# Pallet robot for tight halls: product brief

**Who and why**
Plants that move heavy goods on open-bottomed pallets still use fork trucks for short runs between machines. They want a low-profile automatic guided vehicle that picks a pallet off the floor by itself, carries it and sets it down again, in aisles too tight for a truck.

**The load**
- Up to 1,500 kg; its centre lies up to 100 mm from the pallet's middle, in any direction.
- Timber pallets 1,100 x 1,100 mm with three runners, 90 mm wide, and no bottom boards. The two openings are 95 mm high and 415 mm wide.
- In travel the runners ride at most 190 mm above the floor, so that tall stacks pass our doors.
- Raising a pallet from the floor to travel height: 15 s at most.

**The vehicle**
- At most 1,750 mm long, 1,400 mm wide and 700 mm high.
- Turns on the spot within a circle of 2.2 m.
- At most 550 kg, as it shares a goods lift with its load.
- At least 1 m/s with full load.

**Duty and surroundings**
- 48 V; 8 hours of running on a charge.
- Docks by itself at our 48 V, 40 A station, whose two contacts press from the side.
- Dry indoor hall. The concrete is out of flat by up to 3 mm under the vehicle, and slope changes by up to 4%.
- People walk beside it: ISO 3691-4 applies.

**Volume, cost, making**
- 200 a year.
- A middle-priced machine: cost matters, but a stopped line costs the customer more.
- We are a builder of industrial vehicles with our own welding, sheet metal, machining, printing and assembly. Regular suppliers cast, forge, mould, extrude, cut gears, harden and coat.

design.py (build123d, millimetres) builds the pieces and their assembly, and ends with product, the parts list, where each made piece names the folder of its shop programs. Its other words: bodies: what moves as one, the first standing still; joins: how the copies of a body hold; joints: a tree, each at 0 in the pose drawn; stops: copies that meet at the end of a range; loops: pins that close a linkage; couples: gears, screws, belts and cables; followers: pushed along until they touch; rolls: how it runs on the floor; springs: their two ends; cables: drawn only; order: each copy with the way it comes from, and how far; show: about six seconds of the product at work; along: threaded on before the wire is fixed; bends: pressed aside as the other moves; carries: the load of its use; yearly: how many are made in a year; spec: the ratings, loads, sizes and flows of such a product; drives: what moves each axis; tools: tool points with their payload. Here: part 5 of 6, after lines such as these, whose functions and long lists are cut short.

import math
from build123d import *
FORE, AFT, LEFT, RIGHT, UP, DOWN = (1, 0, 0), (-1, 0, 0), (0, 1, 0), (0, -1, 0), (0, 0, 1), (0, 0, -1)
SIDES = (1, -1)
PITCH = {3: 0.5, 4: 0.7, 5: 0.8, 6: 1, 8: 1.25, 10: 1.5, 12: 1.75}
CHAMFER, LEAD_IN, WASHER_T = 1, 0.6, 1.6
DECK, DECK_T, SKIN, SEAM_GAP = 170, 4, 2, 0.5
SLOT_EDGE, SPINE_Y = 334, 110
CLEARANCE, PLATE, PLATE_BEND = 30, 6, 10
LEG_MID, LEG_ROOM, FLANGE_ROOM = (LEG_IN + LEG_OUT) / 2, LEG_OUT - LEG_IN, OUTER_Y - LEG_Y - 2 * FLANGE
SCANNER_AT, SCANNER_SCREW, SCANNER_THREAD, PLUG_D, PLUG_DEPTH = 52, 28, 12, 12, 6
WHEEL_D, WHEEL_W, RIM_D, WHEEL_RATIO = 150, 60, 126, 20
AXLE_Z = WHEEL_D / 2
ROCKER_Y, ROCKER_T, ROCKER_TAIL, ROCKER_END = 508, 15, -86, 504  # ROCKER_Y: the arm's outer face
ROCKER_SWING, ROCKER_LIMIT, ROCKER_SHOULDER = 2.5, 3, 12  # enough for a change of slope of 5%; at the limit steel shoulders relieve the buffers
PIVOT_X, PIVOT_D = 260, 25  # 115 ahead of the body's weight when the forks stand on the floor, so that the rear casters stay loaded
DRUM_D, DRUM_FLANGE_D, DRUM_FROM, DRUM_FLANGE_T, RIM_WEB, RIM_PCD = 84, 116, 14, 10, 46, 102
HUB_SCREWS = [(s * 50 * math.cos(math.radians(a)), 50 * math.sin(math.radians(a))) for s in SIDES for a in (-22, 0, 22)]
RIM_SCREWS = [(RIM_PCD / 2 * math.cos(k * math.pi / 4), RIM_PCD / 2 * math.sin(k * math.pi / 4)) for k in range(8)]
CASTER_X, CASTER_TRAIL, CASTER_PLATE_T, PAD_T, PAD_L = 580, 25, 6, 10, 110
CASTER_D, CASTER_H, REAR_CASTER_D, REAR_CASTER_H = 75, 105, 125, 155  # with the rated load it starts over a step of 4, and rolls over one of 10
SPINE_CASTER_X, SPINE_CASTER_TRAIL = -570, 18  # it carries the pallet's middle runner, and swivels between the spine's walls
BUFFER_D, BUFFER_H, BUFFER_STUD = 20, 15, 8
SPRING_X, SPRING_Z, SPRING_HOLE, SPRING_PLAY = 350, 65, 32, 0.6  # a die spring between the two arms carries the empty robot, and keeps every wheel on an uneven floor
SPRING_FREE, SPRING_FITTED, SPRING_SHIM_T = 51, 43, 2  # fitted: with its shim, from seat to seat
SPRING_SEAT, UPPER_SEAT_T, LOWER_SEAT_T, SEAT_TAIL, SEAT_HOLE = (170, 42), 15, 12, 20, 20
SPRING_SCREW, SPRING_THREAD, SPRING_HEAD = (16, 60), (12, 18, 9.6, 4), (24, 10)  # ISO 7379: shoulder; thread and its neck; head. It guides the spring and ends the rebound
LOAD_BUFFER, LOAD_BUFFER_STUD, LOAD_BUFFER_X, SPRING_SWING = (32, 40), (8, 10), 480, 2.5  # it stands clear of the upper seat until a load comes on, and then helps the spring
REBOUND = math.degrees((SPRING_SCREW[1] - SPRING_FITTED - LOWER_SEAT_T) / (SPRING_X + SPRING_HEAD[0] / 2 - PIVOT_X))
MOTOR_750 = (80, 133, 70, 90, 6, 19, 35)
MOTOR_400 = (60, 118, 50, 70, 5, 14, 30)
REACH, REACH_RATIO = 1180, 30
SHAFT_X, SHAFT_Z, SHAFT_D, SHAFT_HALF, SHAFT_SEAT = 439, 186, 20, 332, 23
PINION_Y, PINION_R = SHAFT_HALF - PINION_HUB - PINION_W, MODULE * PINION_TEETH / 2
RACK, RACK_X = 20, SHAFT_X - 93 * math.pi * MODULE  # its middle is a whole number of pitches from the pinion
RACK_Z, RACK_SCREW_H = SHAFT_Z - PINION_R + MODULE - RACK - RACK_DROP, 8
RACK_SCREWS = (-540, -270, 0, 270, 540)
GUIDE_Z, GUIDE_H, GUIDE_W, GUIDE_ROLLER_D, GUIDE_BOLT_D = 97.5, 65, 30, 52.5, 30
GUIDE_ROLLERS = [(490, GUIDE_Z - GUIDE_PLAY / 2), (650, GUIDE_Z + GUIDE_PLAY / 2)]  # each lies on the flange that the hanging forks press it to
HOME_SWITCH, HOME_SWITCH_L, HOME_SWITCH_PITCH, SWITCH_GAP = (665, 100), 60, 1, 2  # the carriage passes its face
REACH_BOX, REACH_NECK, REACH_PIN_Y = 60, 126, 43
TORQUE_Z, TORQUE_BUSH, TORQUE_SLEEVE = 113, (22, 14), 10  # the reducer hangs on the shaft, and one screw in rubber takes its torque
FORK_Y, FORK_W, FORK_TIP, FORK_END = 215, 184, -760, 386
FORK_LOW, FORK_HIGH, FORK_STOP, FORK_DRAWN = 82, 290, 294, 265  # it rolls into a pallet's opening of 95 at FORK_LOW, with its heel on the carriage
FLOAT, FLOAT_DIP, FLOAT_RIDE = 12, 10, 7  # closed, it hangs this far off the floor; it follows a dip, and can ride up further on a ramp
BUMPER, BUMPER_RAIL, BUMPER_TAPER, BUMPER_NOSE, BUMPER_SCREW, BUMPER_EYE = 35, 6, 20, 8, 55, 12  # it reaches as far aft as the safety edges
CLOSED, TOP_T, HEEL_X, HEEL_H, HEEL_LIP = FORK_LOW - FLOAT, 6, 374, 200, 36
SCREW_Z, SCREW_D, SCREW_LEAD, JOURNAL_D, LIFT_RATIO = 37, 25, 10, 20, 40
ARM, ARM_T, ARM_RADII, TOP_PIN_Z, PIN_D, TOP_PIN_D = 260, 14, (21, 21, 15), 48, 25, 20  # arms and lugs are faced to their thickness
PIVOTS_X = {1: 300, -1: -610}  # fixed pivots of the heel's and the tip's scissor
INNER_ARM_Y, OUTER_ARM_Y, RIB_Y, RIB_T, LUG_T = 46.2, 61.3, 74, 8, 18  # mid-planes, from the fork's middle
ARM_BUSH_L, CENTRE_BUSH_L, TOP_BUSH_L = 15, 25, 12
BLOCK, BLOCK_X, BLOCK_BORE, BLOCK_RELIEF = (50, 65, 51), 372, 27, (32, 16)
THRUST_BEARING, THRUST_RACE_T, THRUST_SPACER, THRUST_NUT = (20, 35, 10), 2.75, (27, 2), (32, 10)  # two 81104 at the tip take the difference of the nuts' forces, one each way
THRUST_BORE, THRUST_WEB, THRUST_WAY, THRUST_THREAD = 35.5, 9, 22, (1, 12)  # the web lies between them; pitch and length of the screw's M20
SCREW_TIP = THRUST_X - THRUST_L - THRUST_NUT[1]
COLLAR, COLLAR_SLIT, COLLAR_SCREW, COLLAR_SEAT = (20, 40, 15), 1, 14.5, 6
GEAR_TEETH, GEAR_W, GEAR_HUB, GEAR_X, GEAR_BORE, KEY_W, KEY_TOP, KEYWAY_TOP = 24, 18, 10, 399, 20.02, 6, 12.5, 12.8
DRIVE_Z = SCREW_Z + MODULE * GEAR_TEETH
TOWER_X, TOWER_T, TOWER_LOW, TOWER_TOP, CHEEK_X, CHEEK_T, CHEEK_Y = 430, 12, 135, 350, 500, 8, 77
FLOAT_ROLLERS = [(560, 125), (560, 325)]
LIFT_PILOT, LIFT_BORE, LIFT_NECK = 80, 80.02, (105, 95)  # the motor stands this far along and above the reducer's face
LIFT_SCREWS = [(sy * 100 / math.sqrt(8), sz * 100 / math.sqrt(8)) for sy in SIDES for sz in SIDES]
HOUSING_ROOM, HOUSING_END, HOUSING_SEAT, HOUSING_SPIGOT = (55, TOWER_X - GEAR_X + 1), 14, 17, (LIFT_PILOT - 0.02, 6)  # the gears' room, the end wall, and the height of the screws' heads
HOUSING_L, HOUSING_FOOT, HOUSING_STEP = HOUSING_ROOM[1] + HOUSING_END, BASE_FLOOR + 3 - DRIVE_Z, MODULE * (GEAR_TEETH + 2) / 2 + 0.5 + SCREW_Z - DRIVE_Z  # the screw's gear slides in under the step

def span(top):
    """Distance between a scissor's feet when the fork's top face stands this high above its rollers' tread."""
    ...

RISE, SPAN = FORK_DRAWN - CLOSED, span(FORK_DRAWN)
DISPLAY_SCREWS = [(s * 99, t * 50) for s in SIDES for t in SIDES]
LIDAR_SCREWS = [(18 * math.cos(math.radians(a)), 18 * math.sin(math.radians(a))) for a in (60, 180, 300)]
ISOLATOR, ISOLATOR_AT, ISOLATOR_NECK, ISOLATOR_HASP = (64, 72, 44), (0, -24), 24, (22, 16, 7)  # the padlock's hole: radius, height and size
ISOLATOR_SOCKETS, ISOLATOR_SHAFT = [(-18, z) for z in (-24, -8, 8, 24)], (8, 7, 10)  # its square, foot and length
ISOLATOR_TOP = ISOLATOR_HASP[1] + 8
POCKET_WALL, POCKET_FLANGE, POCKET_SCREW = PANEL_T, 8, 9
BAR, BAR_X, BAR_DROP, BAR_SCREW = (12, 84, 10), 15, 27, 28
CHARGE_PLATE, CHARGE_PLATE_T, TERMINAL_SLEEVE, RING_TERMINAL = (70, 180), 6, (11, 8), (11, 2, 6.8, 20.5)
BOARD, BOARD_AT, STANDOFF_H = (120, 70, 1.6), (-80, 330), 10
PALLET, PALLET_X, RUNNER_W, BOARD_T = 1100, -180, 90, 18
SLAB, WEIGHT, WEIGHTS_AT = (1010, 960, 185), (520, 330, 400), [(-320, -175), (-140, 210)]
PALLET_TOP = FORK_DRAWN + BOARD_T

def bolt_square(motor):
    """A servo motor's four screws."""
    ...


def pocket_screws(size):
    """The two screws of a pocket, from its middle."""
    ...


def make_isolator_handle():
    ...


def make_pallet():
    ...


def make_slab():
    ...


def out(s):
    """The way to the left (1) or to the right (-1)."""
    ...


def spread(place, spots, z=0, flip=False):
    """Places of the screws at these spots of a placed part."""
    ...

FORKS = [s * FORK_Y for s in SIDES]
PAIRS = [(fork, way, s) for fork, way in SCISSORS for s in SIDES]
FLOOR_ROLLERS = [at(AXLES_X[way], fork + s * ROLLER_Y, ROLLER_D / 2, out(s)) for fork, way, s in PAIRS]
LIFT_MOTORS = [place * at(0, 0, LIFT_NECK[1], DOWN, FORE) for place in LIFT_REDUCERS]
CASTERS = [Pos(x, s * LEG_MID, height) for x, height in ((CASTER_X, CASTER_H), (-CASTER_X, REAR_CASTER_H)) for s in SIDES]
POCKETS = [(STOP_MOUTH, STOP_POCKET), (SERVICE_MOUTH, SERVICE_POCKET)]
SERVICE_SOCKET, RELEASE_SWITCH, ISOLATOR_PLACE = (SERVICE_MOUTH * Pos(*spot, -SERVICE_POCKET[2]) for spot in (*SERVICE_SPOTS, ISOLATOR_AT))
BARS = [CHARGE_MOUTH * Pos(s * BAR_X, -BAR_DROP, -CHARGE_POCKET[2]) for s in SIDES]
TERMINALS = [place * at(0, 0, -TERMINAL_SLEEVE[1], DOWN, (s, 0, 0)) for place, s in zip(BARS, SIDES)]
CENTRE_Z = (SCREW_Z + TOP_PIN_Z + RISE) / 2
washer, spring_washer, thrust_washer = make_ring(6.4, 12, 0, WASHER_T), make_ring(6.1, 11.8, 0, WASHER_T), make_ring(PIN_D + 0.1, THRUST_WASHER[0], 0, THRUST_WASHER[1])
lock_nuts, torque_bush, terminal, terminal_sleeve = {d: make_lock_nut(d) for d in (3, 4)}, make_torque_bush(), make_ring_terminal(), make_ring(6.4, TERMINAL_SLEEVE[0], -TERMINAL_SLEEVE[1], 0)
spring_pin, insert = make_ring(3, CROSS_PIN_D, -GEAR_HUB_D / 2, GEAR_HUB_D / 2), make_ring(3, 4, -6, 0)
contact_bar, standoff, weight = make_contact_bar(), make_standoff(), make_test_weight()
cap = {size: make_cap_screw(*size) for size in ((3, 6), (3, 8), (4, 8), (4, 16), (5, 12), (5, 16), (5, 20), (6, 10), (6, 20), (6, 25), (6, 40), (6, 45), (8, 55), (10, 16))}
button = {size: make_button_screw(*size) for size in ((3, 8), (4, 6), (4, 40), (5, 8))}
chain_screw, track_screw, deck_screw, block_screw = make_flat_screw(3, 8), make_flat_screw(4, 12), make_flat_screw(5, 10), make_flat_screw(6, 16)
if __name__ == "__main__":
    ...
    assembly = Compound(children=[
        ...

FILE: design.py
        ISOLATOR_PLACE * make_isolator_handle(),  # Isolator handle-1
        ISOLATOR_PLACE * Pos(0, 0, ISOLATOR_TOP) * track_screw,  # Handle screw-1
        *[spot * insert for mouth, size in POCKETS for spot in spread(mouth, pocket_screws(size))],  # Insert
        *[spot * button[3, 8] for mouth, size in POCKETS for spot in spread(mouth, pocket_screws(size), SKIN)],  # Pocket screw
        *[place * contact_bar for place in BARS],  # Contact bar
        *[spot * cap[5, 12] for place in BARS for spot in spread(place, [(0, s * BAR_SCREW) for s in SIDES], -CHARGE_PLATE_T, True)],  # Bar screw
        *[place * terminal_sleeve for place in BARS],  # Terminal sleeve
        *[place * terminal for place in TERMINALS],  # Ring terminal
        *[place * Pos(0, 0, RING_TERMINAL[1]) * spring_washer for place in TERMINALS],  # Terminal washer
        *[place * Pos(0, 0, RING_TERMINAL[1] + WASHER_T) * cap[6, 20] for place in TERMINALS],  # Terminal screw

        Pos(PALLET_X, 0, DECK) * make_pallet(),  # Pallet-1
        Pos(PALLET_X, 20, PALLET_TOP) * make_slab(),  # Slab-1
        *[Pos(x, y, PALLET_TOP + SLAB[2]) * weight for x, y in WEIGHTS_AT],  # Test weight
    ])


# ---------------------------------------------------------------- product

WHITE, BLACK, DARK = "#d8d6cf paint", "#26282b paint", "#45484c paint"
S355, DC01 = "structural steel S355", "steel DC01"


def made(material, finish, *names):
    return {name: {"folder": name.lower().replace(" ", "_"), "material": material, "finish": finish} for name in names}


def standard(size, *names, **more):
    return {name: {"bought": size, **more} for name in names}


def unit(name, finish, grams, threads=(), material="aluminium"):
    return {"bought": name, "material": material, "finish": finish, "grams": grams, **({"threads": list(threads)} if threads else {})}


def thread(male, d, spots, way, depth, pitch=None):
    return [{"male": male, "d": d, "pitch": pitch or PITCH[d], "from": list(spot), "to": [a + b * depth for a, b in zip(spot, way)]} for spot in spots]


def level(spots, z):
    return [(x, y, z) for x, y in spots]


def no(name, *numbers):
    """Names of these copies."""
    return [f"{name}-{n}" for n in numbers]


def batch(name, count, k=0):
    """Names of the k-th run of count copies."""
    return no(name, *range(k * count + 1, (k + 1) * count + 1))


SERVO_750 = "servo motor 48 V 750 W, 2.39 N m, 3000 rpm, flange 80, with a 24 V brake of 4 N m and a multi-turn safety encoder"
SERVO_400 = "servo motor 48 V 400 W, 1.27 N m, 3000 rpm, flange 60, with a 24 V brake and a multi-turn safety encoder"
HUB_REDUCER = "planetary hub reducer 20:1 for AGV wheels, sealed, 8 kN wheel load"
LIFT_REDUCER = "right-angle planetary reducer 40:1, size 90, keyed shaft 20 x 56, 180 N m peak, 3 kN radial"
REACH_GEARBOX = "right-angle planetary reducer 30:1, size 60, hollow shaft 20"
BALL_SCREW = "ball screw 25 x 10, right and left hand, with two long flanged nuts with wipers, each 29 kN dynamic and 71 kN static"
ROLLER_THRUST = "greased cylindrical roller thrust bearing 81104, 20 x 35 x 10, 25 kN dynamic and 53 kN static"
CASTER = "twin-wheel swivel caster 75, polyurethane, 105 high, 500 kg"
REAR_CASTER = "twin-wheel swivel caster 125, polyurethane, 155 high, 700 kg"
SPINE_CASTER = "twin-wheel swivel caster 75, cast polyamide, 105 high, swivel radius 65, 900 kg"
FLOOR_ROLLER = "polyamide load roller 50 x 30 on two ball bearings, bore 12, 400 kg"
STOP = "emergency stop switch for a 22.3 hole, mushroom 30, latching, two NC contacts, 24 V 3 A"
PUSH = "stainless push button for a 22.3 hole, momentary, lit, 24 V 2 A"
RELEASE = "key switch for a 22.3 hole, spring return, two changeover contacts, 24 V 3 A"
SERVICE = "two-pole panel socket for a 22.3 hole, 24 V 5 A"
SAFETY_EDGE = "self-adhesive safety edge 14 x 22 with a closing resistor, ISO 13856-2, 24 V, cut to {}"
TIP_BUMPER = "foam safety bumper 184 x 35 x 35 on an aluminium rail, with a four-wire switching strip, ISO 13856-3, 24 V"
ISOLATOR_SWITCH = "two-pole battery isolator switch 58 V 150 A, with covered terminals and a handle for a padlock, neck M24"
TOUCH_PANEL = "touch display 7 inch, 24 V 8 W"
BUTTON_THREAD = dict(d=22, spots=[(0, 0, 0)], way=DOWN, pitch=1.5)
STUD = dict(male=True, spots=[(0, 0, 0)], way=DOWN)

pieces = {
    **made(S355, BLACK, "Base plate", "Left leg wall", "Right leg wall", "Left outer wall", "Right outer wall", "Spine wall", "Cross beam", "Beam top", "Beam rib", "Leg bulkhead", "Front wall", "Leg end",
           "Spine end", "Spine rib", "Leg rib", "Stop bar", "Rear caster pad", "Corner shelf", "Corner kerb", "Pivot boss", "Rocker arm", "Rocker hub", "Front caster pad",
           "Outer carriage plate", "Inner carriage plate", "Carriage back", "Carriage front", "Carriage shelf", "Control panel"),
    **made(S355, DARK, "Fork channel", "Fork tip plate", "Axle lug", "Conduit", "Motor plate", "Tower cheek", "Fork plate", "Fork heel", "Fork rib", "Fork lug"),
    **made("alloy steel 42CrMo4", DARK, "Inner arm", "Outer arm", "Pivot block"),  # quenched and tempered as supplied
    **made("wear steel 450 HB", "blackened steel", "Roller track"),
    **made("aluminium 6061-T6", "black anodised aluminium", "Gear housing"),
    **made(S355, "steel", "Guide channel"),
    **made(S355, "zinc steel", "End stop", "Tow bracket", "Spring shim"),
    **made("hardened shaft steel", "steel", "Rocker pin"),
    **made("steel C45", "steel", "Cross shaft"),
    **made("steel C45", "blackened steel", "Wheel rim", "Centring ring", "Screw block"),
    **made("alloy steel 42CrMo4", "blackened steel", "Crosshead"),  # bar, quenched and tempered as supplied
    **made("case-hardening steel 16MnCr5", "steel", "Reach pinion", "Lift gear", "Centre pin", "Pivot pin", "Top pin"),
    **made(S355, WHITE, "Left deck", "Right deck", "Spine deck", "Spine front deck", "Hood lug"),
    **made(DC01, WHITE, "Side skirt", "End cap", "Corner cover", "Notch wall", "Carriage band", "Carriage cover", "Head wrap", "Head front", "Head back"),
    **made("galvanised steel DX51D", "zinc steel", "Head frame"),
    **made("acrylic", "#ffffff plastic", "Light lens"),
    **made("ABS V0", "#c4c3be plastic", "Charge pocket"),
    **made("phenolic laminate", "#c4c3be plastic", "Charge plate"),
    **made("ABS", "#6f6a62 plastic", "Stop pocket"),
    **made("ABS V0", "#6f6a62 plastic", "Service pocket"),
    **made("ABS", "black plastic", "Left pinion guard", "Right pinion guard"),
    **made("copper", "silver", "Contact bar"),
    **made("FR4", "green", "Lamp board"),
    **made(S355, BLACK, "Caster arm", "Upper spring seat", "Lower spring seat"),
    **made(S355, DARK, "Thrust plate"),
    **made("steel C45", "blackened steel", "Thrust block"),
    **made("stainless steel 304", "stainless steel", "Thrust shim"),
    **made(S355, BLACK, "Spine caster pad"),
    **standard("ISO4762 M3x6", "Board screw"),
    **standard("ISO4762 M3x8", "Sensor screw", "Lidar screw", "Display screw"),
    **standard("ISO4762 M4x8", "Drive screw", "Branch fuse screw", "Junction box screw", "Unit screw", "Sounder screw"),
    **standard("ISO4762 M4x16", "Scanner screw", "Lens screw", "Pinion guard screw"),
    **standard("ISO4762 M5x12", "Tow screw", "Bar screw", "Bumper screw"),
    **standard("ISO4762 M5x16", "Collar screw"),
    **standard("ISO4762 M5x20", "Reach motor screw"),
    **standard("ISO4762 M6x10", "Battery screw", "Head frame screw"),
    **standard("ISO4762 M6x20", "Rack screw", "Wheel motor screw", "Nut screw", "Lift motor screw", "Terminal screw"),
    **standard("ISO4762 M6x25", "End stop screw", "Hub screw", "Torque screw"),
    **standard("ISO4762 M6x40", "Lift reducer screw"),
    **standard("ISO4762 M6x45", "Rim screw"),
    **standard("ISO4762 M8x55", "Thrust screw"),
    **standard("ISO4762 M10x16", "Caster screw"),
    **standard("ISO7380 M3x8", "Camera screw"),
    **standard("ISO7380 M3x8", "Pocket screw", finish=WHITE),
    **standard("ISO7380 M4x6", "Panel screw", "Back screw", finish=WHITE),
    **standard("ISO7380 M4x40", "Charge screw", finish=WHITE),
    **standard("ISO7380 M5x8", "Cover screw", "Skirt screw", "End cap screw", "Corner screw", "Front screw", finish=WHITE),
    **standard("ISO10511 M3", "Camera nut"),
    **standard("ISO10511 M4", "Charge nut"),
    **standard("ISO7089 M6", "Rack washer"),
    **standard("ISO10642 M3x8", "Chain screw"),
    **standard("ISO10642 M4x12", "Track screw", "Handle screw"),
    **standard("ISO10642 M5x10", "Deck screw"),
    **standard("ISO10642 M6x16", "Block screw"),
    **standard("ISO4026 M6x12", "Pin set screw"),
    **standard("ISO4026 M5x6", "Gear set screw"),
    **standard("INSERT M3x6", "Insert"),
    **standard("BEARING 6004", "Bearing inner ring", "Bearing outer ring"),
    **standard("BEARING 6205", "Crosshead roller"),
    "Gear bearing": unit("sealed drawn cup needle bearing HK2520, 25 x 32 x 20", "steel", 33, material="bearing steel"),
    "Gear bearing race": unit("hardened and ground inner ring IR 20 x 25 x 38.5", "steel", 52, material="bearing steel"),
    "End bearing": unit("greased drawn cup needle bearing HK2512, 25 x 32 x 12", "steel", 20, material="bearing steel"),
    "End bearing race": unit("hardened and ground inner ring IR 20 x 25 x 12.5", "steel", 17, material="bearing steel"),
    "Thrust bearing": unit(ROLLER_THRUST, "steel", 23, material="bearing steel"),
    "Thrust bearing race": unit(ROLLER_THRUST, "steel", 14, material="bearing steel"),
    "Thrust spacer": unit("hardened and ground spacer ring 20 x 27 x 2", "steel", 4, material="steel"),
    "Thrust nut": unit("slotted precision lock nut M20 x 1, 32 x 10, with locking pegs, 69 kN", "blackened steel", 36, thread(False, JOURNAL_D, [(0, 0, 0)], UP, THRUST_NUT[1], THRUST_THREAD[0]), "steel"),
    "Rocker spring": unit(f"die spring {SPRING_HOLE} x {SPRING_FREE}, heavy load, ISO 10243, 272 N/mm, {SPRING_FREE} mm free", "red paint", 130, material="spring steel"),
    "Spring screw": unit("shoulder screw 16 x 60, M12, ISO 7379, 12.9", "blackened steel", 140,
                         thread(True, SPRING_THREAD[0], [(0, 0, -SPRING_THREAD[3])], DOWN, SPRING_THREAD[1] - SPRING_THREAD[3]), "alloy steel 12.9"),
    "Load buffer": unit("polyurethane rubber buffer 32 x 40, 90 Shore A, 375 N/mm, one stud M8", "black rubber", 50, thread(d=LOAD_BUFFER_STUD[0], depth=LOAD_BUFFER_STUD[1], **STUD), "polyurethane rubber"),
    "Pivot shim": unit("shim ring 25 x 35 x 1, steel, DIN 988", "steel", 3.7, material="steel"),
    "Pivot set screw": unit("socket set screw with a dog point, M4 x 6, ISO 4028", "blackened steel", 0.4, thread(True, 4, [(0, 0, 6)], DOWN, 4.75), "steel"),

    "Stop collar": unit("half of a two-piece steel shaft collar 20 x 40 x 15", "blackened steel", 47, thread(False, 5, [(0, -COLLAR_SCREW, COLLAR_SLIT / 2)], UP, 10), "steel"),
    "Centre circlip": unit("shaft circlip DIN 471 25 x 1.2, groove 23.9 x 1.3", "blackened steel", 1.9, material="spring steel"),
    "Top circlip": unit("shaft circlip DIN 471 16 x 1, groove 15.2 x 1.1", "blackened steel", 0.7, material="spring steel"),
    "Roller axle": unit("hardened dowel pin 12 m6 x 60 with a thread for a puller, steel, ISO 8735", "steel", 50, material="steel"),
    "Screw key": unit("round-ended key 6 x 6 x 28, DIN 6885 A", "steel", 7.5, material="steel"),
    "Spring pin": unit("spring pin 5 x 36, heavy, ISO 8752", "blackened steel", 3.5, material="spring steel"),
    **dict.fromkeys(("Centre washer", "Rocker washer"), unit("hardened thrust washer AS 2542, 25 x 42 x 1", "steel", 7, material="spring steel")),
    "Torque bush": unit("flanged rubber bush, bore 10, neck 14, flange 22 x 3, 70 Shore A", "black rubber", 1.5, material="rubber"),
    "Torque sleeve": unit("steel spacer sleeve 6.4 x 10 x 12", "zinc steel", 4.4, material="steel"),
    "Torque washer": unit("large or penny washer ISO7093 M6, 18 x 1.6, zinc steel", "zinc steel", 2.8, material="steel"),
    "Terminal sleeve": unit("tinned copper spacer sleeve 6.4 x 11 x 8", "silver", 4.5, material="copper"),
    "Ring terminal": unit("tinned copper cable lug for 10 mm2, hole 6.4", "silver", 4, material="copper"),
    "Terminal washer": unit("spring lock washer M6, DIN 127 B, 6.1 x 11.8 x 1.6", "zinc steel", 0.8, material="spring steel"),
    "Slide pad": unit("acetal slide pad 16 with a ribbed stem for a hole of 6, faced to suit", "white plastic", 0.8, material="acetal (POM)"),
    "Chain bracket": unit("end bracket with tie comb for an energy chain 26 x 18", "black plastic", 11, material="PA6"),
    "Arm bush": unit("flanged PTFE-fabric-lined bush 25 x 28 x 15, flange 35, 180 MPa in motion", "bronze", 19, material="bronze"),
    "Centre bush": unit("flanged PTFE-fabric-lined bush 25 x 28 x 25, flange 35, 180 MPa in motion", "bronze", 29, material="bronze"),
    "Top bush": unit("PTFE-fabric-lined plain bush, bore 20, 22 x 12, 180 MPa in motion", "bronze", 6.5, material="bronze"),
    "Rocker bush": unit("flanged composite bush 25 x 28 x 21.5, flange 35", "bronze", 24, material="bronze"),
    "Shaft bush": unit("flanged composite bush 20 x 23 x 11.5, flange 30", "bronze", 12, material="bronze"),
    "Standoff": unit("brass board pillar M3, 10 high, with a stud of 6", "brass", 2.2, thread(d=3, depth=6, **STUD) + thread(False, 3, [(0, 0, STANDOFF_H)], DOWN, 6), "brass"),
    **dict.fromkeys(("Reach buffer", "Rocker buffer"), unit("rubber buffer 20 x 15, one stud M6", "black rubber", 12, thread(d=6, depth=BUFFER_STUD, **STUD), "rubber")),
    **dict.fromkeys(("Arm roller", "Float roller"), unit("stud-type needle track roller bearing 19 x 11, short stud M8", "steel", 26, thread(d=8, depth=CHEEK_T, **STUD), "steel")),
    "Lead grommet": unit("open EPDM grommet for a hole of 34 in plate of 6", "black rubber", 3, material="rubber"),
    "Loom grommet": unit("open EPDM grommet for a hole of 40 in plate of 10", "black rubber", 5, material="rubber"),
    "Window grommet": unit("EPDM grommet strip for plate of 10, cut to 300", "black rubber", 12, material="rubber"),
    "Beam grommet": unit("EPDM grommet strip for plate of 6, cut to 234", "black rubber", 7, material="rubber"),
    "Slot grommet": unit("EPDM grommet strip for plate of 6, cut to 294", "black rubber", 9, material="rubber"),
    "Beam top grommet": unit("open EPDM grommet for a hole of 26 in plate of 6", "black rubber", 2.3, material="rubber"),
    "Rib grommet": unit("EPDM grommet strip for plate of 12, cut to 142", "black rubber", 6, material="rubber"),
    "Leg grommet": unit("open EPDM grommet for a hole of 28 in plate of 6", "black rubber", 2.5, material="rubber"),
    "Sensor grommet": unit("open EPDM grommet for a hole of 14 in plate of 12", "black rubber", 1.5, material="rubber"),
    "Cable bush": unit("push-in nylon cable bush for a hole of 16, bore 13", "black plastic", 0.7, material="PA6"),
    "Guide roller": unit("combined roller bearing 52.5 x 27, sealed, with a weld-in bolt 30 and an eccentric side roller, 5.2 kN", "steel", 360, material="steel"),
    "Rack": unit("steel rack module 2, 20 x 20 x 1244, tapped M6", "blackened steel", 3400, thread(False, 6, [(x, 0, RACK_SCREW_H) for x in RACK_SCREWS], RIGHT, RACK), "steel"),
    **dict.fromkeys(("Wheel motor", "Lift motor"), unit(SERVO_750, "black paint", 2400)),
    **dict.fromkeys(("Wheel rotor", "Lift rotor"), unit(SERVO_750, "steel", 700, material="steel")),
    "Reach motor": unit(SERVO_400, "#2a3036 paint", 1300),
    "Reach rotor": unit(SERVO_400, "steel", 350, material="steel"),
    "Hub reducer case": unit(HUB_REDUCER, "blackened steel", 1900, thread(False, 6, level(HUB_SCREWS, 0), UP, DRUM_FROM - 2), "steel"),
    "Hub reducer drum": unit(HUB_REDUCER, "blackened steel", 1800, thread(False, 6, level(RIM_SCREWS, DRUM_FROM), UP, DRUM_FLANGE_T), "steel"),
    "Hub reducer input": unit(HUB_REDUCER, "steel", 150, material="steel"),
    "Lift reducer case": unit(LIFT_REDUCER, "aluminium", 4300, thread(False, 6, [(-LIFT_NECK[0], y, z) for y, z in LIFT_SCREWS], FORE, 12) + thread(False, 6, level(bolt_square(MOTOR_750), LIFT_NECK[1]), DOWN, 14)),
    "Lift reducer shaft": unit(LIFT_REDUCER, "steel", 530, material="steel"),
    "Lift reducer input": unit(LIFT_REDUCER, "steel", 170, material="steel"),
    "Reach reducer case": unit(REACH_GEARBOX, "aluminium", 1600, thread(False, 6, [(REACH_BOX / 2, 0, TORQUE_Z)], AFT, 14) + thread(False, 5, level(bolt_square(MOTOR_400), REACH_NECK), DOWN, 14)),
    "Reach reducer sleeve": unit(REACH_GEARBOX, "steel", 450, material="steel"),
    "Reach reducer input": unit(REACH_GEARBOX, "steel", 150, material="steel"),
    "Ball screw": unit(BALL_SCREW, "bright steel", 4130, thread(True, JOURNAL_D, [(SCREW_TIP, 0, 0)], FORE, THRUST_THREAD[1], THRUST_THREAD[0]), "bearing steel"),
    "Ball nut": unit(BALL_SCREW, "grey steel", 570, material="bearing steel"),
    "Tyre": unit("cast polyurethane tyre 150 x 60 for bonding on a rim of 126, 93 Shore A", "#e0621c rubber", 400, material="polyurethane"),
    "Caster plate": unit(CASTER, "zinc steel", 650, material="steel"),
    "Caster yoke": unit(CASTER, "zinc steel", 950, material="steel"),
    "Caster wheel": unit(CASTER, "#2c2c2c rubber", 500, material="polyurethane"),
    "Rear caster plate": unit(REAR_CASTER, "zinc steel", 650, material="steel"),
    "Rear caster yoke": unit(REAR_CASTER, "zinc steel", 1150, material="steel"),
    "Rear caster wheel": unit(REAR_CASTER, "#2c2c2c rubber", 950, material="polyurethane"),
    "Spine caster plate": unit(SPINE_CASTER, "zinc steel", 650, material="steel"),
    "Spine caster yoke": unit(SPINE_CASTER, "zinc steel", 950, material="steel"),
    "Spine caster wheel": unit(SPINE_CASTER, "black plastic", 140, material="PA6"),
    "Floor roller": unit(FLOOR_ROLLER, "white plastic", 110, material="PA6"),
    "Floor roller sleeve": unit(FLOOR_ROLLER, "steel", 50, material="steel"),
    "Battery": unit("lithium iron phosphate battery 48 V 40 Ah, with fuse, protection board, thermistors and CAN, 100 A", "black paint", 21000),
    "Servo drive": unit("servo drive 48 V, 20 A, 60 A peak, CAN, with safe stop 1, safe torque off, safe speed and position, and brake output", "#1f2a3a paint", 450),
    "Navigation computer": unit("fanless navigation computer with inertial sensor, CAN, RS-485 and Wi-Fi, 24 V 35 W", "aluminium", 1100),
    "Converter": unit("DC converter 48 V to 24 V, 300 W, with fused outputs and a latching on-off input", "aluminium", 500),
    "Safety controller": unit("two-channel safety controller with field switching, edge inputs and a force-guided brake relay, 24 V 6 W", "#e2c012 plastic", 400, material="PC"),
    "Network switch": unit("8-port Ethernet switch 24 V 4 W, with passive PoE of 1 A on each port", "#2f4f7f paint", 250),
    "Contactor": unit("DC contactor 48 V 100 A, coil 24 V 3 W", "black plastic", 350, material="PA6"),
    "Terminal block": unit("finger-safe distribution block 58 V, with fuses of 40 A, 40 A and 63 A and a minus bar", "grey plastic", 220, material="PA6"),
    "Main fuse": unit("fuse box 58 V, with a main fuse of 100 A, a charge fuse of 50 A and a branch fuse of 10 A", "#8a2a22 plastic", 130, material="PA6"),
    "Branch fuses": unit("finger-safe distribution block 58 V, with fuses of 30 A, 30 A and 15 A and a minus bar", "grey plastic", 150, material="PA6"),
    "Junction box": unit("sensor junction box with three sockets, 24 V", "#e2c012 plastic", 50, material="PC"),
    "Precharge resistor": unit("aluminium-clad resistor 47 ohm 50 W, for pulses at 48 V", "aluminium", 60),
    "Sounder": unit("warning sounder 24 V 3 W", "black plastic", 150, material="ABS"),
    "Lidar": unit("3D lidar, 360 degrees, 24 V 7 W", "black plastic", 220, thread(False, 3, level(LIDAR_SCREWS, 0), UP, 8)),
    "Scanner": unit("safety laser scanner 80 x 80 x 86, type 3 to IEC 61496, PL d, 3 m, 275 degrees, 24 V 6 W", "black plastic", 600, thread(False, 4, [(0, s * SCANNER_SCREW, 0) for s in SIDES], DOWN, SCANNER_THREAD)),
    "Camera": unit("depth camera for panel mounting, 24 V 3 W", "black plastic", 120),
    "Photocell": unit("photoelectric sensor 24 V 0.5 W", "black plastic", 20, material="ABS"),
    "Height sensor": unit("laser distance sensor, 50 to 500 mm, 24 V 1 W", "black plastic", 35, material="ABS"),
    **dict.fromkeys(("Left safety edge", "Right safety edge"), unit(SAFETY_EDGE.format(2330), "black rubber", 560, material="rubber")),
    "Spine safety edge": unit(SAFETY_EDGE.format(2 * SPINE_Y), "black rubber", 55, material="rubber"),
    "Bumper rail": unit(TIP_BUMPER, "aluminium", 100, thread(False, 5, [(s * BUMPER_SCREW, 0, 0) for s in SIDES], UP, BUMPER_RAIL)),
    "Bumper cushion": unit(TIP_BUMPER, "black rubber", 50, material="foam"),
    "Home switch": unit("inductive proximity switch M12 with lock nut, range 4 mm, 24 V 0.2 W", "nickel", 30, thread(d=12, depth=12, pitch=HOME_SWITCH_PITCH, **STUD), "brass"),
    "Antenna": unit("Wi-Fi whip antenna, elbow, stud M6", "black plastic", 20, thread(True, 6, [(0, 0, 0)], FORE, PLATE + 4), "ABS"),
    "LED strip": unit("self-adhesive LED strip 24 V 2 W, cut to 142", "#ffffff plastic", 6, material="silicone"),
    "Display": unit(TOUCH_PANEL, "#45474a plastic", 600, thread(False, 3, level(DISPLAY_SCREWS, 0), UP, 5), "ABS"),
    "Display glass": unit(TOUCH_PANEL, "#8e8f94 plastic", 60, material="glass"),
    "Stop button": unit(STOP, "#e2c012 plastic", 14, thread(True, depth=13, **BUTTON_THREAD), "PA6"),
    "Stop mushroom": unit(STOP, "red plastic", 9, material="PA6"),
    "Stop contacts": unit(STOP, "grey plastic", 28, material="PA6"),
    "Stop button nut": unit(STOP, "grey plastic", 4, thread(False, depth=4, **BUTTON_THREAD), "PA6"),
    "Push button": unit(PUSH, "stainless steel", 34, thread(True, depth=16, **BUTTON_THREAD), "stainless steel 304"),
    "Push button nut": unit(PUSH, "nickel", 5, thread(False, depth=4, **BUTTON_THREAD), "brass"),
    "Release switch": unit(RELEASE, "nickel", 50, thread(True, depth=16, **BUTTON_THREAD), "brass"),
    "Release switch nut": unit(RELEASE, "nickel", 5, thread(False, depth=4, **BUTTON_THREAD), "brass"),
    "Service socket": unit(SERVICE, "black plastic", 20, thread(True, depth=16, **BUTTON_THREAD), "PA6"),
    "Service socket nut": unit(SERVICE, "black plastic", 2, thread(False, depth=4, **BUTTON_THREAD), "PA6"),
    "Isolator": unit(ISOLATOR_SWITCH, "black plastic", 330, thread(True, ISOLATOR_NECK, [(0, 0, -POCKET_WALL)], UP, POCKET_WALL + ISOLATOR_SHAFT[1], 1.5)
                     + thread(False, 4, [(0, 0, sum(ISOLATOR_SHAFT[1:]))], DOWN, 8), "PA6"),
    "Isolator collar": unit(ISOLATOR_SWITCH, "#e2c012 plastic", 22, thread(False, ISOLATOR_NECK, [(0, 0, 0)], UP, 6, 1.5), "PA6"),
    "Isolator handle": unit(ISOLATOR_SWITCH, "red plastic", 14, material="PA6"),
    "Pallet": {**unit("three-runner timber pallet 1100 x 1100", "#c9a27e paint", 25000, material="pine"), "prop": True},
    "Slab": {**unit("test slab, 1075 kg", "#4c4b49 paint", 1075000, material="cast iron"), "prop": True},
    "Test weight": {**unit("test weight, 200 kg", "#2c3036 paint", 200000, material="cast iron"), "prop": True},
}

bodies = {
    "frame": [],
    "carriage": [*batch("Outer carriage plate", 2), *batch("Inner carriage plate", 2), "Carriage back-1", "Carriage front-1", "Carriage shelf-1", "Carriage band-1", "Carriage cover-1",
                 *batch("Cover screw", 12), *batch("Guide roller", 4), "Tow bracket-1", *batch("Tow screw", 2), "Antenna-1", *batch("Shaft bush", 2), "Reach reducer case-1",
                 *batch("Torque bush", 2), "Torque sleeve-1", "Torque washer-1", "Torque screw-1", "Reach motor-1", *batch("Reach motor screw", 4),
                 *no("Servo drive", 3, 4, 5), *batch("Drive screw", 6), "Branch fuses-1", *batch("Branch fuse screw", 2), "Junction box-1", *batch("Junction box screw", 2),
                 "Left pinion guard-1", "Right pinion guard-1", *batch("Pinion guard screw", 4), "Lead grommet-1", *batch("Window grommet", 2), "Loom grommet-1",
                 "Chain bracket-3", *batch("Chain screw", 2, 2)],
    "cross shaft": ["Cross shaft-1", *batch("Reach pinion", 2), *batch("Spring pin", 3), "Reach reducer sleeve-1"],
    "reach rotor": ["Reach rotor-1", "Reach reducer input-1"],
}
joints = [
    {"name": "reach", "type": "slide", "on": "frame", "moves": "carriage", "at": [GUIDE_ROLLERS[0][0], 0, GUIDE_Z], "axis": AFT, "range": [0, REACH]},
    {"name": "cross shaft", "type": "hinge", "on": "carriage", "moves": "cross shaft", "at": [SHAFT_X, 0, SHAFT_Z], "axis": RIGHT},
    {"name": "reach rotor", "type": "hinge", "on": "carriage", "moves": "reach rotor", "at": [SHAFT_X, -FORK_Y, SHAFT_Z + REACH_NECK], "axis": UP},
]
couples = [
    {"follows": "cross shaft", "drive": "reach", "ratio": 180 / math.pi / PINION_R, "between": ["Reach pinion-2", "Rack-2"]},
    {"follows": "reach rotor", "drive": "cross shaft", "ratio": REACH_RATIO, "between": ["Reach reducer input-1", "Reach reducer sleeve-1"], "unit": True},
]
stops = [
    {"joint": "reach", "at": 0, "between": ["Outer carriage plate-1", "Reach buffer-3"]},
    {"joint": "reach", "at": REACH, "between": ["Guide roller-1", "Reach buffer-1"]},
]
# 1.27 N m x 30 x 0.9 on pinions of radius 32; three times that at peak
drives = [{"joint": "reach", "by": ["Reach motor-1", "Reach rotor-1"], "rated": 1070, "peak": 3200, "speed": 300, "brake": True}]
loops, followers, wheels, joins, springs, bends = [], [], [], [], [], []


def hinge(name, on, moves, spot, axis, **more):
    """Adds a body of these copies, and its hinge."""
    bodies[name] = moves
    joints.append({"name": name, "type": "hinge", "on": on, "moves": name, "at": list(spot), "axis": axis, **more})


def join(kind, firsts, seconds):
    """Joins copies in pairs; a single one on either side is joined to all on the other."""
    count = max(len(firsts), len(seconds))
    joins.extend([firsts[k * len(firsts) // count], seconds[k * len(seconds) // count], kind] for k in range(count))


def put(copies, way=UP, travel=60):
    return {"put": copies, "from": way, "travel": travel}


def group(name, *steps):
    return {"group": name, "steps": list(steps)}


def first(*copies):
    return {"put": list(copies)}


def either_side(name, count, k=0, travel=40, each=1):
    """Two steps: of the k-th run of count copies, those on the left come from the left and those on the right from the right."""
    names = batch(name, count, k)
    return [put([n for i, n in enumerate(names) if i // each % 2 == (s < 0)], out(s), travel) for s in SIDES]


NAMES = ("left", "right")
LEG_WALLS, OUTER_WALLS = ["Left leg wall-1", "Right leg wall-1"], ["Left outer wall-1", "Right outer wall-1"]
OUTER_PLATES, INNER_PLATES = batch("Outer carriage plate", 2), batch("Inner carriage plate", 2)
SAFETY_EDGES, DIAGONALS = [f"{side} safety edge-1" for side in ("Left", "Right", "Spine")], [(1, 1, 0), (-1, 1, 0), (-1, -1, 0), (1, -1, 0)]

# All welds are MAG, but the hood's, which are TIG and ground flush. Every screw and stud in metal, but the two terminal screws, is set with medium thread lock.
join("weld", ["Base plate-1"], [*LEG_WALLS, *OUTER_WALLS, *batch("Spine wall", 2), "Cross beam-1", "Front wall-1", *batch("Leg end", 2), "Spine end-1", *batch("Spine rib", 2), *batch("Leg rib", 4), *batch("Corner kerb", 4)])
join("weld", ["Cross beam-1"], [*LEG_WALLS, *batch("Spine wall", 2)])
join("weld", ["Beam top-1"], [*batch("Spine wall", 2), "Cross beam-1", "Front wall-1"])
for part in ("Base plate-1", "Cross beam-1", "Beam top-1", "Front wall-1"):
    join("weld", [part], batch("Beam rib", 2))
for parts in (["Base plate-1"], LEG_WALLS, OUTER_WALLS, no("Corner shelf", 1, 4)):
    join("weld", parts, batch("Leg bulkhead", 2))
join("weld", ["Front wall-1"], [*LEG_WALLS, *no("Corner shelf", 1, 4)])
join("weld", batch("Spine wall", 2) * 3, ["Spine end-1", *batch("Spine rib", 2)])
join("weld", batch("Spine wall", 2), ["Spine caster pad-1"])
for parts in (batch("Leg rib", 4), batch("Stop bar", 4), batch("Rear caster pad", 2)):
    join("weld", LEG_WALLS, parts)
    join("weld", OUTER_WALLS, parts)
for parts in (batch("Leg end", 2), batch("Guide channel", 2), no("Pivot boss", 1, 3)):
    join("weld", LEG_WALLS, parts)
join("weld", OUTER_WALLS, no("Pivot boss", 2, 4))
join("weld", OUTER_WALLS, batch("Corner shelf", 4))
join("weld", batch("Leg end", 2), no("Corner shelf", 2, 3))
for parts in (no("Rocker hub", 1, 3), batch("Upper spring seat", 2)):
    join("weld", batch("Rocker arm", 2), parts)
for parts in (no("Rocker hub", 2, 4), batch("Lower spring seat", 2), batch("Front caster pad", 2)):
    join("weld", batch("Caster arm", 2), parts)
join("weld", ["Carriage back-1"], [*OUTER_PLATES, *INNER_PLATES, "Carriage shelf-1"])
join("weld", ["Carriage front-1"], [*OUTER_PLATES, *INNER_PLATES, "Carriage shelf-1"])
join("weld", ["Carriage shelf-1"], INNER_PLATES)
join("weld", OUTER_PLATES, batch("Guide roller", 4))  # only the bolts: the rollers go on them after coating
for parts in (batch("Pivot block", 8), batch("Axle lug", 8), batch("Conduit", 4), batch("Fork tip plate", 2), batch("Thrust plate", 2), batch("Motor plate", 2), batch("Tower cheek", 4)):
    join("weld", batch("Fork channel", 2), parts)
join("weld", batch("Thrust plate", 2), no("Pivot block", 3, 4, 7, 8))
join("weld", batch("Motor plate", 2), batch("Tower cheek", 4))
for parts in (batch("Fork heel", 2), batch("Fork rib", 4), batch("Fork lug", 8)):
    join("weld", batch("Fork plate", 2), parts)
join("weld", ["Head wrap-1"], ["Head back-1", *batch("Hood lug", 4)])
join("press", batch("Rocker hub", 4), batch("Rocker bush", 8))
join("press", batch("Corner shelf", 4), batch("Cable bush", 4))
join("press", OUTER_PLATES, batch("Shaft bush", 2))
join("press", ["Cross shaft-1"], batch("Spring pin", 3))
join("press", [*batch("Reach pinion", 2), "Reach reducer sleeve-1"], batch("Spring pin", 3))
join("press", [arm for n in range(1, 9) for arm in (f"Inner arm-{n}", f"Outer arm-{n}")], batch("Arm bush", 16))
join("press", batch("Inner arm", 8), batch("Centre bush", 8))
join("press", batch("Inner arm", 8), batch("Top bush", 8))
join("press", batch("Outer arm", 8), batch("Centre pin", 8))
join("press", batch("Pivot block", 8), batch("Pivot pin", 8))
join("press", batch("Fork lug", 8), batch("Top pin", 8))
join("press", batch("Axle lug", 8), batch("Roller axle", 8))
join("press", batch("Screw block", 2), batch("Gear bearing", 2))
join("press", batch("Gear housing", 2), batch("End bearing", 2))
join("press", batch("Ball screw", 2), batch("Gear bearing race", 2))
join("press", batch("Lift reducer shaft", 2), batch("End bearing race", 2))
join("press", batch("Crosshead", 4), batch("Crosshead roller", 8))
join("press", batch("Tower cheek", 4), batch("Slide pad", 12))
join("press", batch("Ball screw", 2), batch("Bearing inner ring", 4))
join("press", ["Stop pocket-1", "Service pocket-1"], batch("Insert", 4))  # melted in
join("snap", batch("Centre pin", 8), batch("Centre circlip", 8))
join("snap", batch("Top pin", 8), batch("Top circlip", 8))
join("clamp", batch("Ball screw", 2), batch("Stop collar", 8))
join("glue", ["Base plate-1"], SAFETY_EDGES)
join("glue", batch("Bumper rail", 2), batch("Bumper cushion", 2))  # as it is sold
join("glue", batch("Wheel rim", 2), batch("Tyre", 2))
join("glue", batch("Light lens", 4), batch("LED strip", 4))
join("rests", ["Slab-1"], ["Pallet-1", *batch("Test weight", 2)])

order = [
    first("Base plate-1"), put(["Cross beam-1"]), put(batch("Spine wall", 2), UP, 150), put(["Spine caster pad-1"], AFT, 300), put(batch("Spine rib", 2), UP, 150), put(["Spine end-1"], AFT),
    put(batch("Beam rib", 2), FORE), put(["Beam top-1"]),
]
for k, (s, side) in enumerate(zip(SIDES, NAMES)):
    order += [
        group(f"{side} wall", first(LEG_WALLS[k]), put(no("Guide channel", k + 1), out(-s)), put(no("Pivot boss", 2 * k + 1), out(s))),
        put([f"@{side} wall"], UP, 150), put([*batch("Leg rib", 2, k), *batch("Stop bar", 2, k), *no("Rear caster pad", k + 1), *no("Leg bulkhead", k + 1)], out(s), 300),
        group(f"{side} outer wall", first(OUTER_WALLS[k]), put(no("Pivot boss", 2 * k + 2), out(-s))),
        put([f"@{side} outer wall"], UP, 150), put(no("Corner shelf", 1 + 3 * k), FORE, 200), put(no("Corner shelf", 2 + k), AFT, 200),
    ]
order += [
    put(["Front wall-1"], FORE), put(batch("Leg end", 2), AFT), *[put(no("Corner kerb", k + 1), way) for k, way in enumerate(DIAGONALS)],
    put(["Beam grommet-1", *batch("Leg grommet", 4)], AFT, 20), put(["Slot grommet-1", *batch("Beam top grommet", 2), *batch("Cable bush", 4)], UP, 20), *either_side("Rib grommet", 2, travel=20),
    put(batch("Chain bracket", 2), LEFT), put(batch("Chain screw", 4), UP, 30),
]

for k, (s, side) in enumerate(zip(SIDES, NAMES)):
    n, rocker, knee = k + 1, f"{side} rocker", f"{side} caster arm"
    hinge(rocker, "frame", [*no("Rocker arm", n), *no("Rocker hub", 2 * k + 1), *batch("Rocker bush", 2, 2 * k), *batch("Rocker buffer", 2, k), *no("Centring ring", n), *no("Hub reducer case", n),
                            *batch("Hub screw", 6, k), *no("Wheel motor", n), *batch("Wheel motor screw", 4, k), *no("Upper spring seat", n), *no("Rocker spring", n), *no("Spring shim", n), *no("Spring screw", n), *no("Rocker washer", n)],
          (PIVOT_X, s * LEG_MID, AXLE_Z), LEFT, range=[-ROCKER_SWING, ROCKER_SWING], holds_by="load")  # the floor sets it
    stops += [{"joint": rocker, "at": way * ROCKER_SWING, "between": [f"Rocker buffer-{2 * k + i}", f"Stop bar-{2 * k + i}"]} for way, i in ((1, 1), (-1, 2))]
    hinge(knee, rocker, [*no("Caster arm", n), *no("Rocker hub", 2 * k + 2), *batch("Rocker bush", 2, 2 * k + 1), *no("Lower spring seat", n), *no("Load buffer", n), *no("Front caster pad", n),
                               *no("Caster plate", n), *batch("Caster screw", 4, k)],
          (PIVOT_X, s * LEG_MID, AXLE_Z), LEFT, range=[-SPRING_SWING, REBOUND], holds_by="load")
    stops.append({"joint": knee, "at": REBOUND, "between": [f"Lower spring seat-{n}", f"Spring screw-{n}"]})
    springs.append({"copy": f"Rocker spring-{n}", "from": [knee, [SPRING_X, s * LEG_MID, SPRING_Z]], "to": [rocker, [SPRING_X, s * LEG_MID, SPRING_Z + SPRING_FITTED - SPRING_SHIM_T]]})
    bends.append([f"Load buffer-{n}", f"Upper spring seat-{n}"])
    hinge(f"{side} wheel", rocker, [*no("Hub reducer drum", n), *no("Wheel rim", n), *no("Tyre", n), *batch("Rim screw", 8, k)], (0, s * (ROCKER_Y + DRUM_FROM + WHEEL_W / 2), AXLE_Z), LEFT)
    hinge(f"{side} wheel rotor", rocker, [*no("Wheel rotor", n), *no("Hub reducer input", n)], (0, s * (ROCKER_Y - ROCKER_T), AXLE_Z), LEFT)
    couples.append({"follows": f"{side} wheel rotor", "drive": f"{side} wheel", "ratio": -WHEEL_RATIO, "between": [f"Hub reducer input-{n}", f"Hub reducer drum-{n}"], "unit": True})
    # 2.39 N m x 20 x 0.94; 150 rpm is 1.18 m/s
    drives.append({"joint": f"{side} wheel", "by": [f"Wheel motor-{n}", f"Wheel rotor-{n}"], "rated": 45, "peak": 135, "speed": 900, "brake": True})
    wheels.append([f"{side} wheel", f"Tyre-{n}"])
    order += [
        group(f"{side} drive wheel", first(f"Wheel rim-{n}"), put(no("Tyre", n), out(s), 70)),
        group(rocker, first(f"Rocker arm-{n}"), put(no("Rocker hub", 2 * k + 1), out(s), 60), put(no("Upper spring seat", n), out(-s)), *either_side("Rocker bush", 2, 2 * k), put(batch("Rocker buffer", 2, k)),
              put([f"Hub reducer {part}-{n}" for part in ("case", "drum", "input")], out(s)), put(batch("Hub screw", 6, k), out(-s)),
              put(no("Centring ring", n), out(-s)), put([f"Wheel motor-{n}", f"Wheel rotor-{n}"], out(-s)), put(batch("Wheel motor screw", 4, k), out(-s), 140),
              put([f"@{side} drive wheel"], out(s), 70), put(batch("Rim screw", 8, k), out(s))),
        group(knee, first(f"Caster arm-{n}"), put(no("Rocker hub", 2 * k + 2), out(-s), 60), put(no("Lower spring seat", n), out(s)), put(no("Front caster pad", n), DOWN),
              *either_side("Rocker bush", 2, 2 * k + 1), put(no("Load buffer", n)),
              put([f"Caster plate-{n}", f"Caster yoke-{n}", *batch("Caster wheel", 2, k)], DOWN), put(batch("Caster screw", 4, k), DOWN, 110)),
        put([f"@{rocker}"], DOWN, 140), put([f"@{knee}"], DOWN, 140), put(no("Rocker washer", n), DOWN, 80), put(no("Rocker pin", n), out(s), 260), put(batch("Pin set screw", 2, k), DOWN, 40),
        group(f"{side} spring", first(f"Rocker spring-{n}"), put(no("Spring shim", n))),
        {"put": [f"@{side} spring"], "path": [[-2 * SEAT_TAIL, 0, 0], [0, 0, -110]]}, put(no("Spring screw", n), DOWN, 110),  # the screw draws the hanging caster arm up against the spring
        put([f"Rear caster plate-{n}", f"Rear caster yoke-{n}", *batch("Rear caster wheel", 2, k)], DOWN, 140), put(batch("Caster screw", 4, k + 2), DOWN, 160),
    ]

for k, place in enumerate(CASTERS):
    end, kind, d = ("front", "Caster", CASTER_D) if k < 2 else ("rear", "Rear caster", REAR_CASTER_D)
    swivel, (x, y, height) = f"{end} {NAMES[k % 2]} swivel", place.position
    hinge(swivel, f"{NAMES[k]} caster arm" if k < 2 else "frame", no(f"{kind} yoke", k % 2 + 1), (x, y, height - CASTER_PLATE_T), UP)
    for s, wheel in zip(SIDES, batch(f"{kind} wheel", 2, k % 2)):
        hinge(wheel.lower().replace("-", " "), swivel, [wheel], (x - CASTER_TRAIL, y + s * 20, d / 2), LEFT)
        wheels.append([joints[-1]["name"], wheel])

hinge("spine swivel", "frame", ["Spine caster yoke-1"], (SPINE_CASTER_X, 0, CASTER_H - CASTER_PLATE_T), UP)
for s, wheel in zip(SIDES, batch("Spine caster wheel", 2)):
    hinge(wheel.lower().replace("-", " "), "spine swivel", [wheel], (SPINE_CASTER_X - SPINE_CASTER_TRAIL, s * 20, CASTER_D / 2), LEFT)
    wheels.append([joints[-1]["name"], wheel])
order += [put(["Spine caster plate-1", "Spine caster yoke-1", *batch("Spine caster wheel", 2)], DOWN, 140), put(batch("Caster screw", 4, len(CASTERS)), DOWN, 110)]

LIFT_RANGE = [SPAN - span(CLOSED), SPAN - span(FORK_STOP)]  # travel of the nuts; the controller stops at FORK_HIGH

for k, (fork, side) in enumerate(zip(FORKS, NAMES)):
    n, base, top, lift = k + 1, f"{side} fork base", f"{side} fork", f"{side} lift"
    bodies[base] = [*no("Fork channel", n), *batch("Pivot block", 4, k), *no("Motor plate", n), *batch("Tower cheek", 2, k), *batch("Float roller", 4, k), *batch("Pivot pin", 4, k),
                    *no("Screw block", n), *batch("Block screw", 4, k), *batch("Bearing outer ring", 2, k), *no("Gear bearing", n), *batch("Floor roller sleeve", 4, k), *batch("Roller axle", 4, k),
                    *no("Lift reducer case", n), *batch("Lift reducer screw", 4, k), *no("Lift motor", n), *batch("Lift motor screw", 4, k), *no("Photocell", n), *no("Height sensor", n), *batch("Sensor screw", 4, k),
                    *no("Gear housing", n), *no("End bearing", n), *batch("Slide pad", 6, k), *batch("Pivot set screw", 4, k), *batch("Pivot shim", 4, k), *batch("Axle lug", 4, k), *batch("Conduit", 2, k),
                    *batch("Sensor grommet", 2, k), *no("Fork tip plate", n), *no("Bumper rail", n), *no("Bumper cushion", n), *batch("Bumper screw", 2, k),
                    *no("Thrust plate", n), *no("Thrust shim", n), *no("Thrust block", n), *batch("Thrust screw", 4, k), *batch("Thrust bearing", 2, k)]
    joints.append({"name": f"{side} float", "type": "slide", "on": "carriage", "moves": base, "at": [FLOAT_ROLLERS[0][0], fork, FLOAT_ROLLERS[0][1]], "axis": UP, "range": [0, FLOAT + FLOAT_RIDE]})  # on the floor it also pitches
    followers.append({"joint": f"{side} float", "between": [f"Fork heel-{n}", OUTER_PLATES[k]], "toward": -1})
    hinge(f"{side} screw", base, [*no("Ball screw", n), *no("Screw key", n), *batch("Bearing inner ring", 2, k), *no("Gear bearing race", n), *no("Lift gear", 2 * k + 1), *no("Gear set screw", 2 * k + 1),
                                  *batch("Stop collar", 4, k), *batch("Collar screw", 4, k), *no("Thrust spacer", n), *batch("Thrust bearing race", 2, k), *no("Thrust nut", n)], (BLOCK_X, fork, SCREW_Z), AFT)
    hinge(f"{side} lift shaft", base, [*no("Lift reducer shaft", n), *no("Lift gear", 2 * k + 2), *no("Gear set screw", 2 * k + 2), *no("End bearing race", n)], (TOWER_X + TOWER_T, fork, DRIVE_Z), AFT)
    hinge(f"{side} lift rotor", base, [*no("Lift rotor", n), *no("Lift reducer input", n)], LIFT_MOTORS[k].position, UP)
    for c, way in enumerate(SIDES, 2 * k):
        nut, pivot = f"{side} {'heel' if way > 0 else 'tip'} nut", PIVOTS_X[way]
        bodies[nut] = [*no("Crosshead", c + 1), *no("Ball nut", c + 1), *batch("Nut screw", 4, c), *batch("Crosshead roller", 2, c)]
        joints.append({"name": lift if way > 0 else nut, "type": "slide", "on": base, "moves": nut, "at": [pivot - way * SPAN, fork, SCREW_Z], "axis": [way, 0, 0], "range": LIFT_RANGE})
        for a, s in enumerate(SIDES, 2 * c + 1):
            inner, outer = f"inner arm {a}", f"outer arm {a}"
            hinge(inner, nut, [*no("Inner arm", a), *no("Arm bush", 2 * a - 1), *no("Centre bush", a), *no("Top bush", a)], (pivot - way * SPAN, fork + s * INNER_ARM_Y, SCREW_Z), LEFT)
            hinge(outer, base, [*no("Outer arm", a), *no("Arm bush", 2 * a), *no("Centre pin", a), *no("Centre washer", a), *no("Centre circlip", a), *no("Arm roller", a)], (pivot, fork + s * OUTER_ARM_Y, SCREW_Z), LEFT)
            top_pin_at = [pivot, fork + s * INNER_ARM_Y, TOP_PIN_Z + RISE]
            if a == 4 * k + 1:
                hinge(top, inner, [*no("Fork plate", n), *no("Fork heel", n), *batch("Fork rib", 2, k), *batch("Fork lug", 4, k), *batch("Top pin", 4, k), *batch("Top circlip", 4, k),
                                   *batch("Roller track", 4, k), *batch("Track screw", 8, k)], top_pin_at, LEFT)
            else:
                loops.append({"between": [inner, top], "at": top_pin_at, "axis": LEFT})
            loops.append({"between": [inner, outer], "at": [pivot - way * SPAN / 2, fork + s * INNER_ARM_Y, CENTRE_Z], "axis": LEFT})
            loops.append({"between": [top, outer], "type": "slot", "at": [pivot - way * SPAN, fork + s * RIB_Y, TOP_PIN_Z + RISE], "axis": LEFT, "along": FORE})
            hinge(f"floor roller {a}", base, no("Floor roller", a), FLOOR_ROLLERS[a - 1].position, LEFT)
            wheels.append([f"floor roller {a}", f"Floor roller-{a}"])
    couples += [
        {"follows": f"{side} screw", "drive": lift, "ratio": 360 / SCREW_LEAD, "between": [f"Ball screw-{n}", f"Ball nut-{2 * k + 1}"], "unit": True},
        {"follows": f"{side} tip nut", "drive": f"{side} screw", "ratio": SCREW_LEAD / 360, "between": [f"Ball nut-{2 * k + 2}", f"Ball screw-{n}"], "unit": True},
        {"follows": f"{side} lift shaft", "drive": f"{side} screw", "ratio": -1, "between": no("Lift gear", 2 * k + 2, 2 * k + 1)},
        {"follows": f"{side} lift rotor", "drive": f"{side} lift shaft", "ratio": LIFT_RATIO, "between": [f"Lift reducer input-{n}", f"Lift reducer shaft-{n}"], "unit": True},
    ]
    stops += [{"joint": lift, "at": LIFT_RANGE[0], "between": [f"Fork rib-{2 * k + 1}", f"Fork channel-{n}"]},
              {"joint": lift, "at": LIFT_RANGE[1], "between": [f"Crosshead-{2 * k + 1}", f"Stop collar-{4 * k + 1}"]}]
    # 90 N m on a lead of 10 at 0.9, summed over both nuts; the drive limits the peak to two thirds of the nuts' static rating.
    # The rated load asks 58 kN as it leaves the floor, and less than the rated force after 6 mm of lift. The peak lifts it 150 off the middle.
    # The gears' side load is 4.6 kN at the rated load and 7.5 at the peak; the end bearing takes seven tenths of it off the reducer's shaft.
    drives.append({"joint": lift, "by": [f"Lift motor-{n}", f"Lift rotor-{n}"], "rated": 50000, "peak": 96000, "speed": 12.5, "brake": True})

    for a, (_, _, s) in enumerate(PAIRS[:4], 4 * k + 1):
        order += [
            group(f"outer arm {a}", first(f"Outer arm-{a}"), put(no("Arm bush", 2 * a), out(s), 20), put(no("Centre pin", a), out(s), 40), put(no("Centre washer", a), out(-s), 30)),
            group(f"scissor {a}", first(f"Inner arm-{a}"), put([*no("Arm bush", 2 * a - 1), *no("Centre bush", a), *no("Top bush", a)], out(-s), 20),
                  put([f"@outer arm {a}"], out(s), 30), put(no("Centre circlip", a), out(-s), 10)),
        ]
    bearing = lambda i: [f"Bearing outer ring-{2 * k + i}", f"Bearing inner ring-{2 * k + i}"]
    thrust = lambda i: [f"Thrust bearing-{2 * k + i}", f"Thrust bearing race-{2 * k + i}"]
    order += [
        group(f"{side} linkage", first(f"Ball screw-{n}", *batch("Ball nut", 2, k)), put(no("Crosshead", 2 * k + 1), FORE, 450), put(no("Crosshead", 2 * k + 2), AFT, 380),
              put(batch("Nut screw", 4, 2 * k), AFT, 100), put(batch("Nut screw", 4, 2 * k + 1), FORE, 100), *either_side("Crosshead roller", 4, k),
              put(no("Stop collar", 4 * k + 1, 4 * k + 3), UP, 30), put(no("Stop collar", 4 * k + 2, 4 * k + 4), DOWN, 30),
              put(no("Collar screw", 4 * k + 1, 4 * k + 3), UP, 30), put(no("Collar screw", 4 * k + 2, 4 * k + 4), DOWN, 30),
              put(bearing(1), FORE, 90), put(no("Screw block", n), FORE, 90), put(no("Gear bearing", n), FORE, 60), put(no("Gear bearing race", n), FORE, 80),
              put(bearing(2), AFT), put(no("Thrust spacer", n), AFT), put(thrust(1), AFT), put(no("Thrust block", n), AFT), put(thrust(2), AFT, 30), put(no("Thrust nut", n), AFT, 20),
              put(no("Screw key", n), UP, 10), put(no("Lift gear", 2 * k + 1), FORE, 40), put(no("Gear set screw", 2 * k + 1), UP, 10),
              *[put([f"@scissor {a}"], out(s), 30) for a, s in enumerate(SIDES, 4 * k + 1)]),
        group(top, first(f"Fork plate-{n}"), put(batch("Fork lug", 4, k), DOWN), put(batch("Fork rib", 2, k), DOWN), put(no("Fork heel", n)),
              *either_side("Roller track", 4, k), put(batch("Track screw", 8, k), UP, 20)),
        group(f"{side} lift reducer", first(*[f"Lift reducer {part}-{n}" for part in ("case", "shaft", "input")]), put(no("Lift gear", 2 * k + 2), AFT, 40),
              put(no("Gear set screw", 2 * k + 2), (0, -math.sin(math.pi / GEAR_TEETH), math.cos(math.pi / GEAR_TEETH)), 10), put(no("End bearing race", n), AFT, 20)),
        group(f"{side} gear housing", first(f"Gear housing-{n}"), put(no("End bearing", n), FORE, 60)),
        group(f"{side} fork unit", first(f"Fork channel-{n}"), put([*batch("Pivot block", 4, k), *batch("Axle lug", 4, k)]), put(no("Thrust plate", n)), put(batch("Conduit", 2, k)), put(no("Fork tip plate", n), AFT),
              put(no("Motor plate", n)), put(batch("Tower cheek", 2, k), UP, 140), *either_side("Slide pad", 6, k, 20, each=3), put(batch("Sensor grommet", 2, k), AFT, 20),
              put([f"@{side} lift reducer"], FORE, 225), {"put": [f"@{side} gear housing"], "path": [[-HOUSING_END, 0, 0], [0, 0, 130]]}, put(batch("Lift reducer screw", 4, k), AFT, 70),
              {"put": [f"@{side} linkage"], "path": [[-HOUSING_L, 0, 0], [0, 0, 140]]}, put(batch("Block screw", 4, k), DOWN, 30),
              put(no("Thrust shim", n)), put(batch("Thrust screw", 4, k), AFT, 120), put([f"Bumper rail-{n}", f"Bumper cushion-{n}"], AFT), put(batch("Bumper screw", 2, k), FORE, 20),
              *[{"put": [f"@scissor {a}"], "turn": {"at": [PIVOTS_X[-1] + SPAN, fork, SCREW_Z], "axis": LEFT, "angle": 25}, "path": [[0, s * (ARM_BUSH_L + 2), 0], [0, 0, 70]]}
                for a, s in enumerate(SIDES, 4 * k + 3)],  # the tip's scissors go on their trunnions, and swing down ahead of the thrust plate
              put(batch("Pivot shim", 4, k), UP, 40), *either_side("Pivot pin", 4, k), put(batch("Pivot set screw", 4, k), UP, 20),
              *[{"put": [f"Floor roller-{a}", f"Floor roller sleeve-{a}"], "path": [[0, 0, 12], [-15 if way > 0 else -25, 0, 0], [0, 0, 60]]} for a, (_, way, _) in enumerate(PAIRS[:4], 4 * k + 1)],
              *either_side("Roller axle", 4, k, 80),
              put([f"Lift motor-{n}", f"Lift rotor-{n}"], UP, 180), put(batch("Lift motor screw", 4, k), UP, 160), put(no("Photocell", n)), put(batch("Sensor screw", 2, 2 * k)),
              put(no("Height sensor", n), AFT), put(batch("Sensor screw", 2, 2 * k + 1), AFT),
              put([f"@{top}"], UP, 80), *either_side("Top pin", 4, k, 70), *either_side("Arm roller", 4, k),
              *[{"put": no("Top circlip", 4 * k + i, 4 * k + i + 2), "path": [[0, -8 * s, 0], [0, 0, -40]]} for i, s in enumerate(SIDES, 1)]),
    ]

bodies["left fork"] += ["Pallet-1", "Slab-1", *batch("Test weight", 2)]  # the load lies loose on the decks or on both forks, which move as one
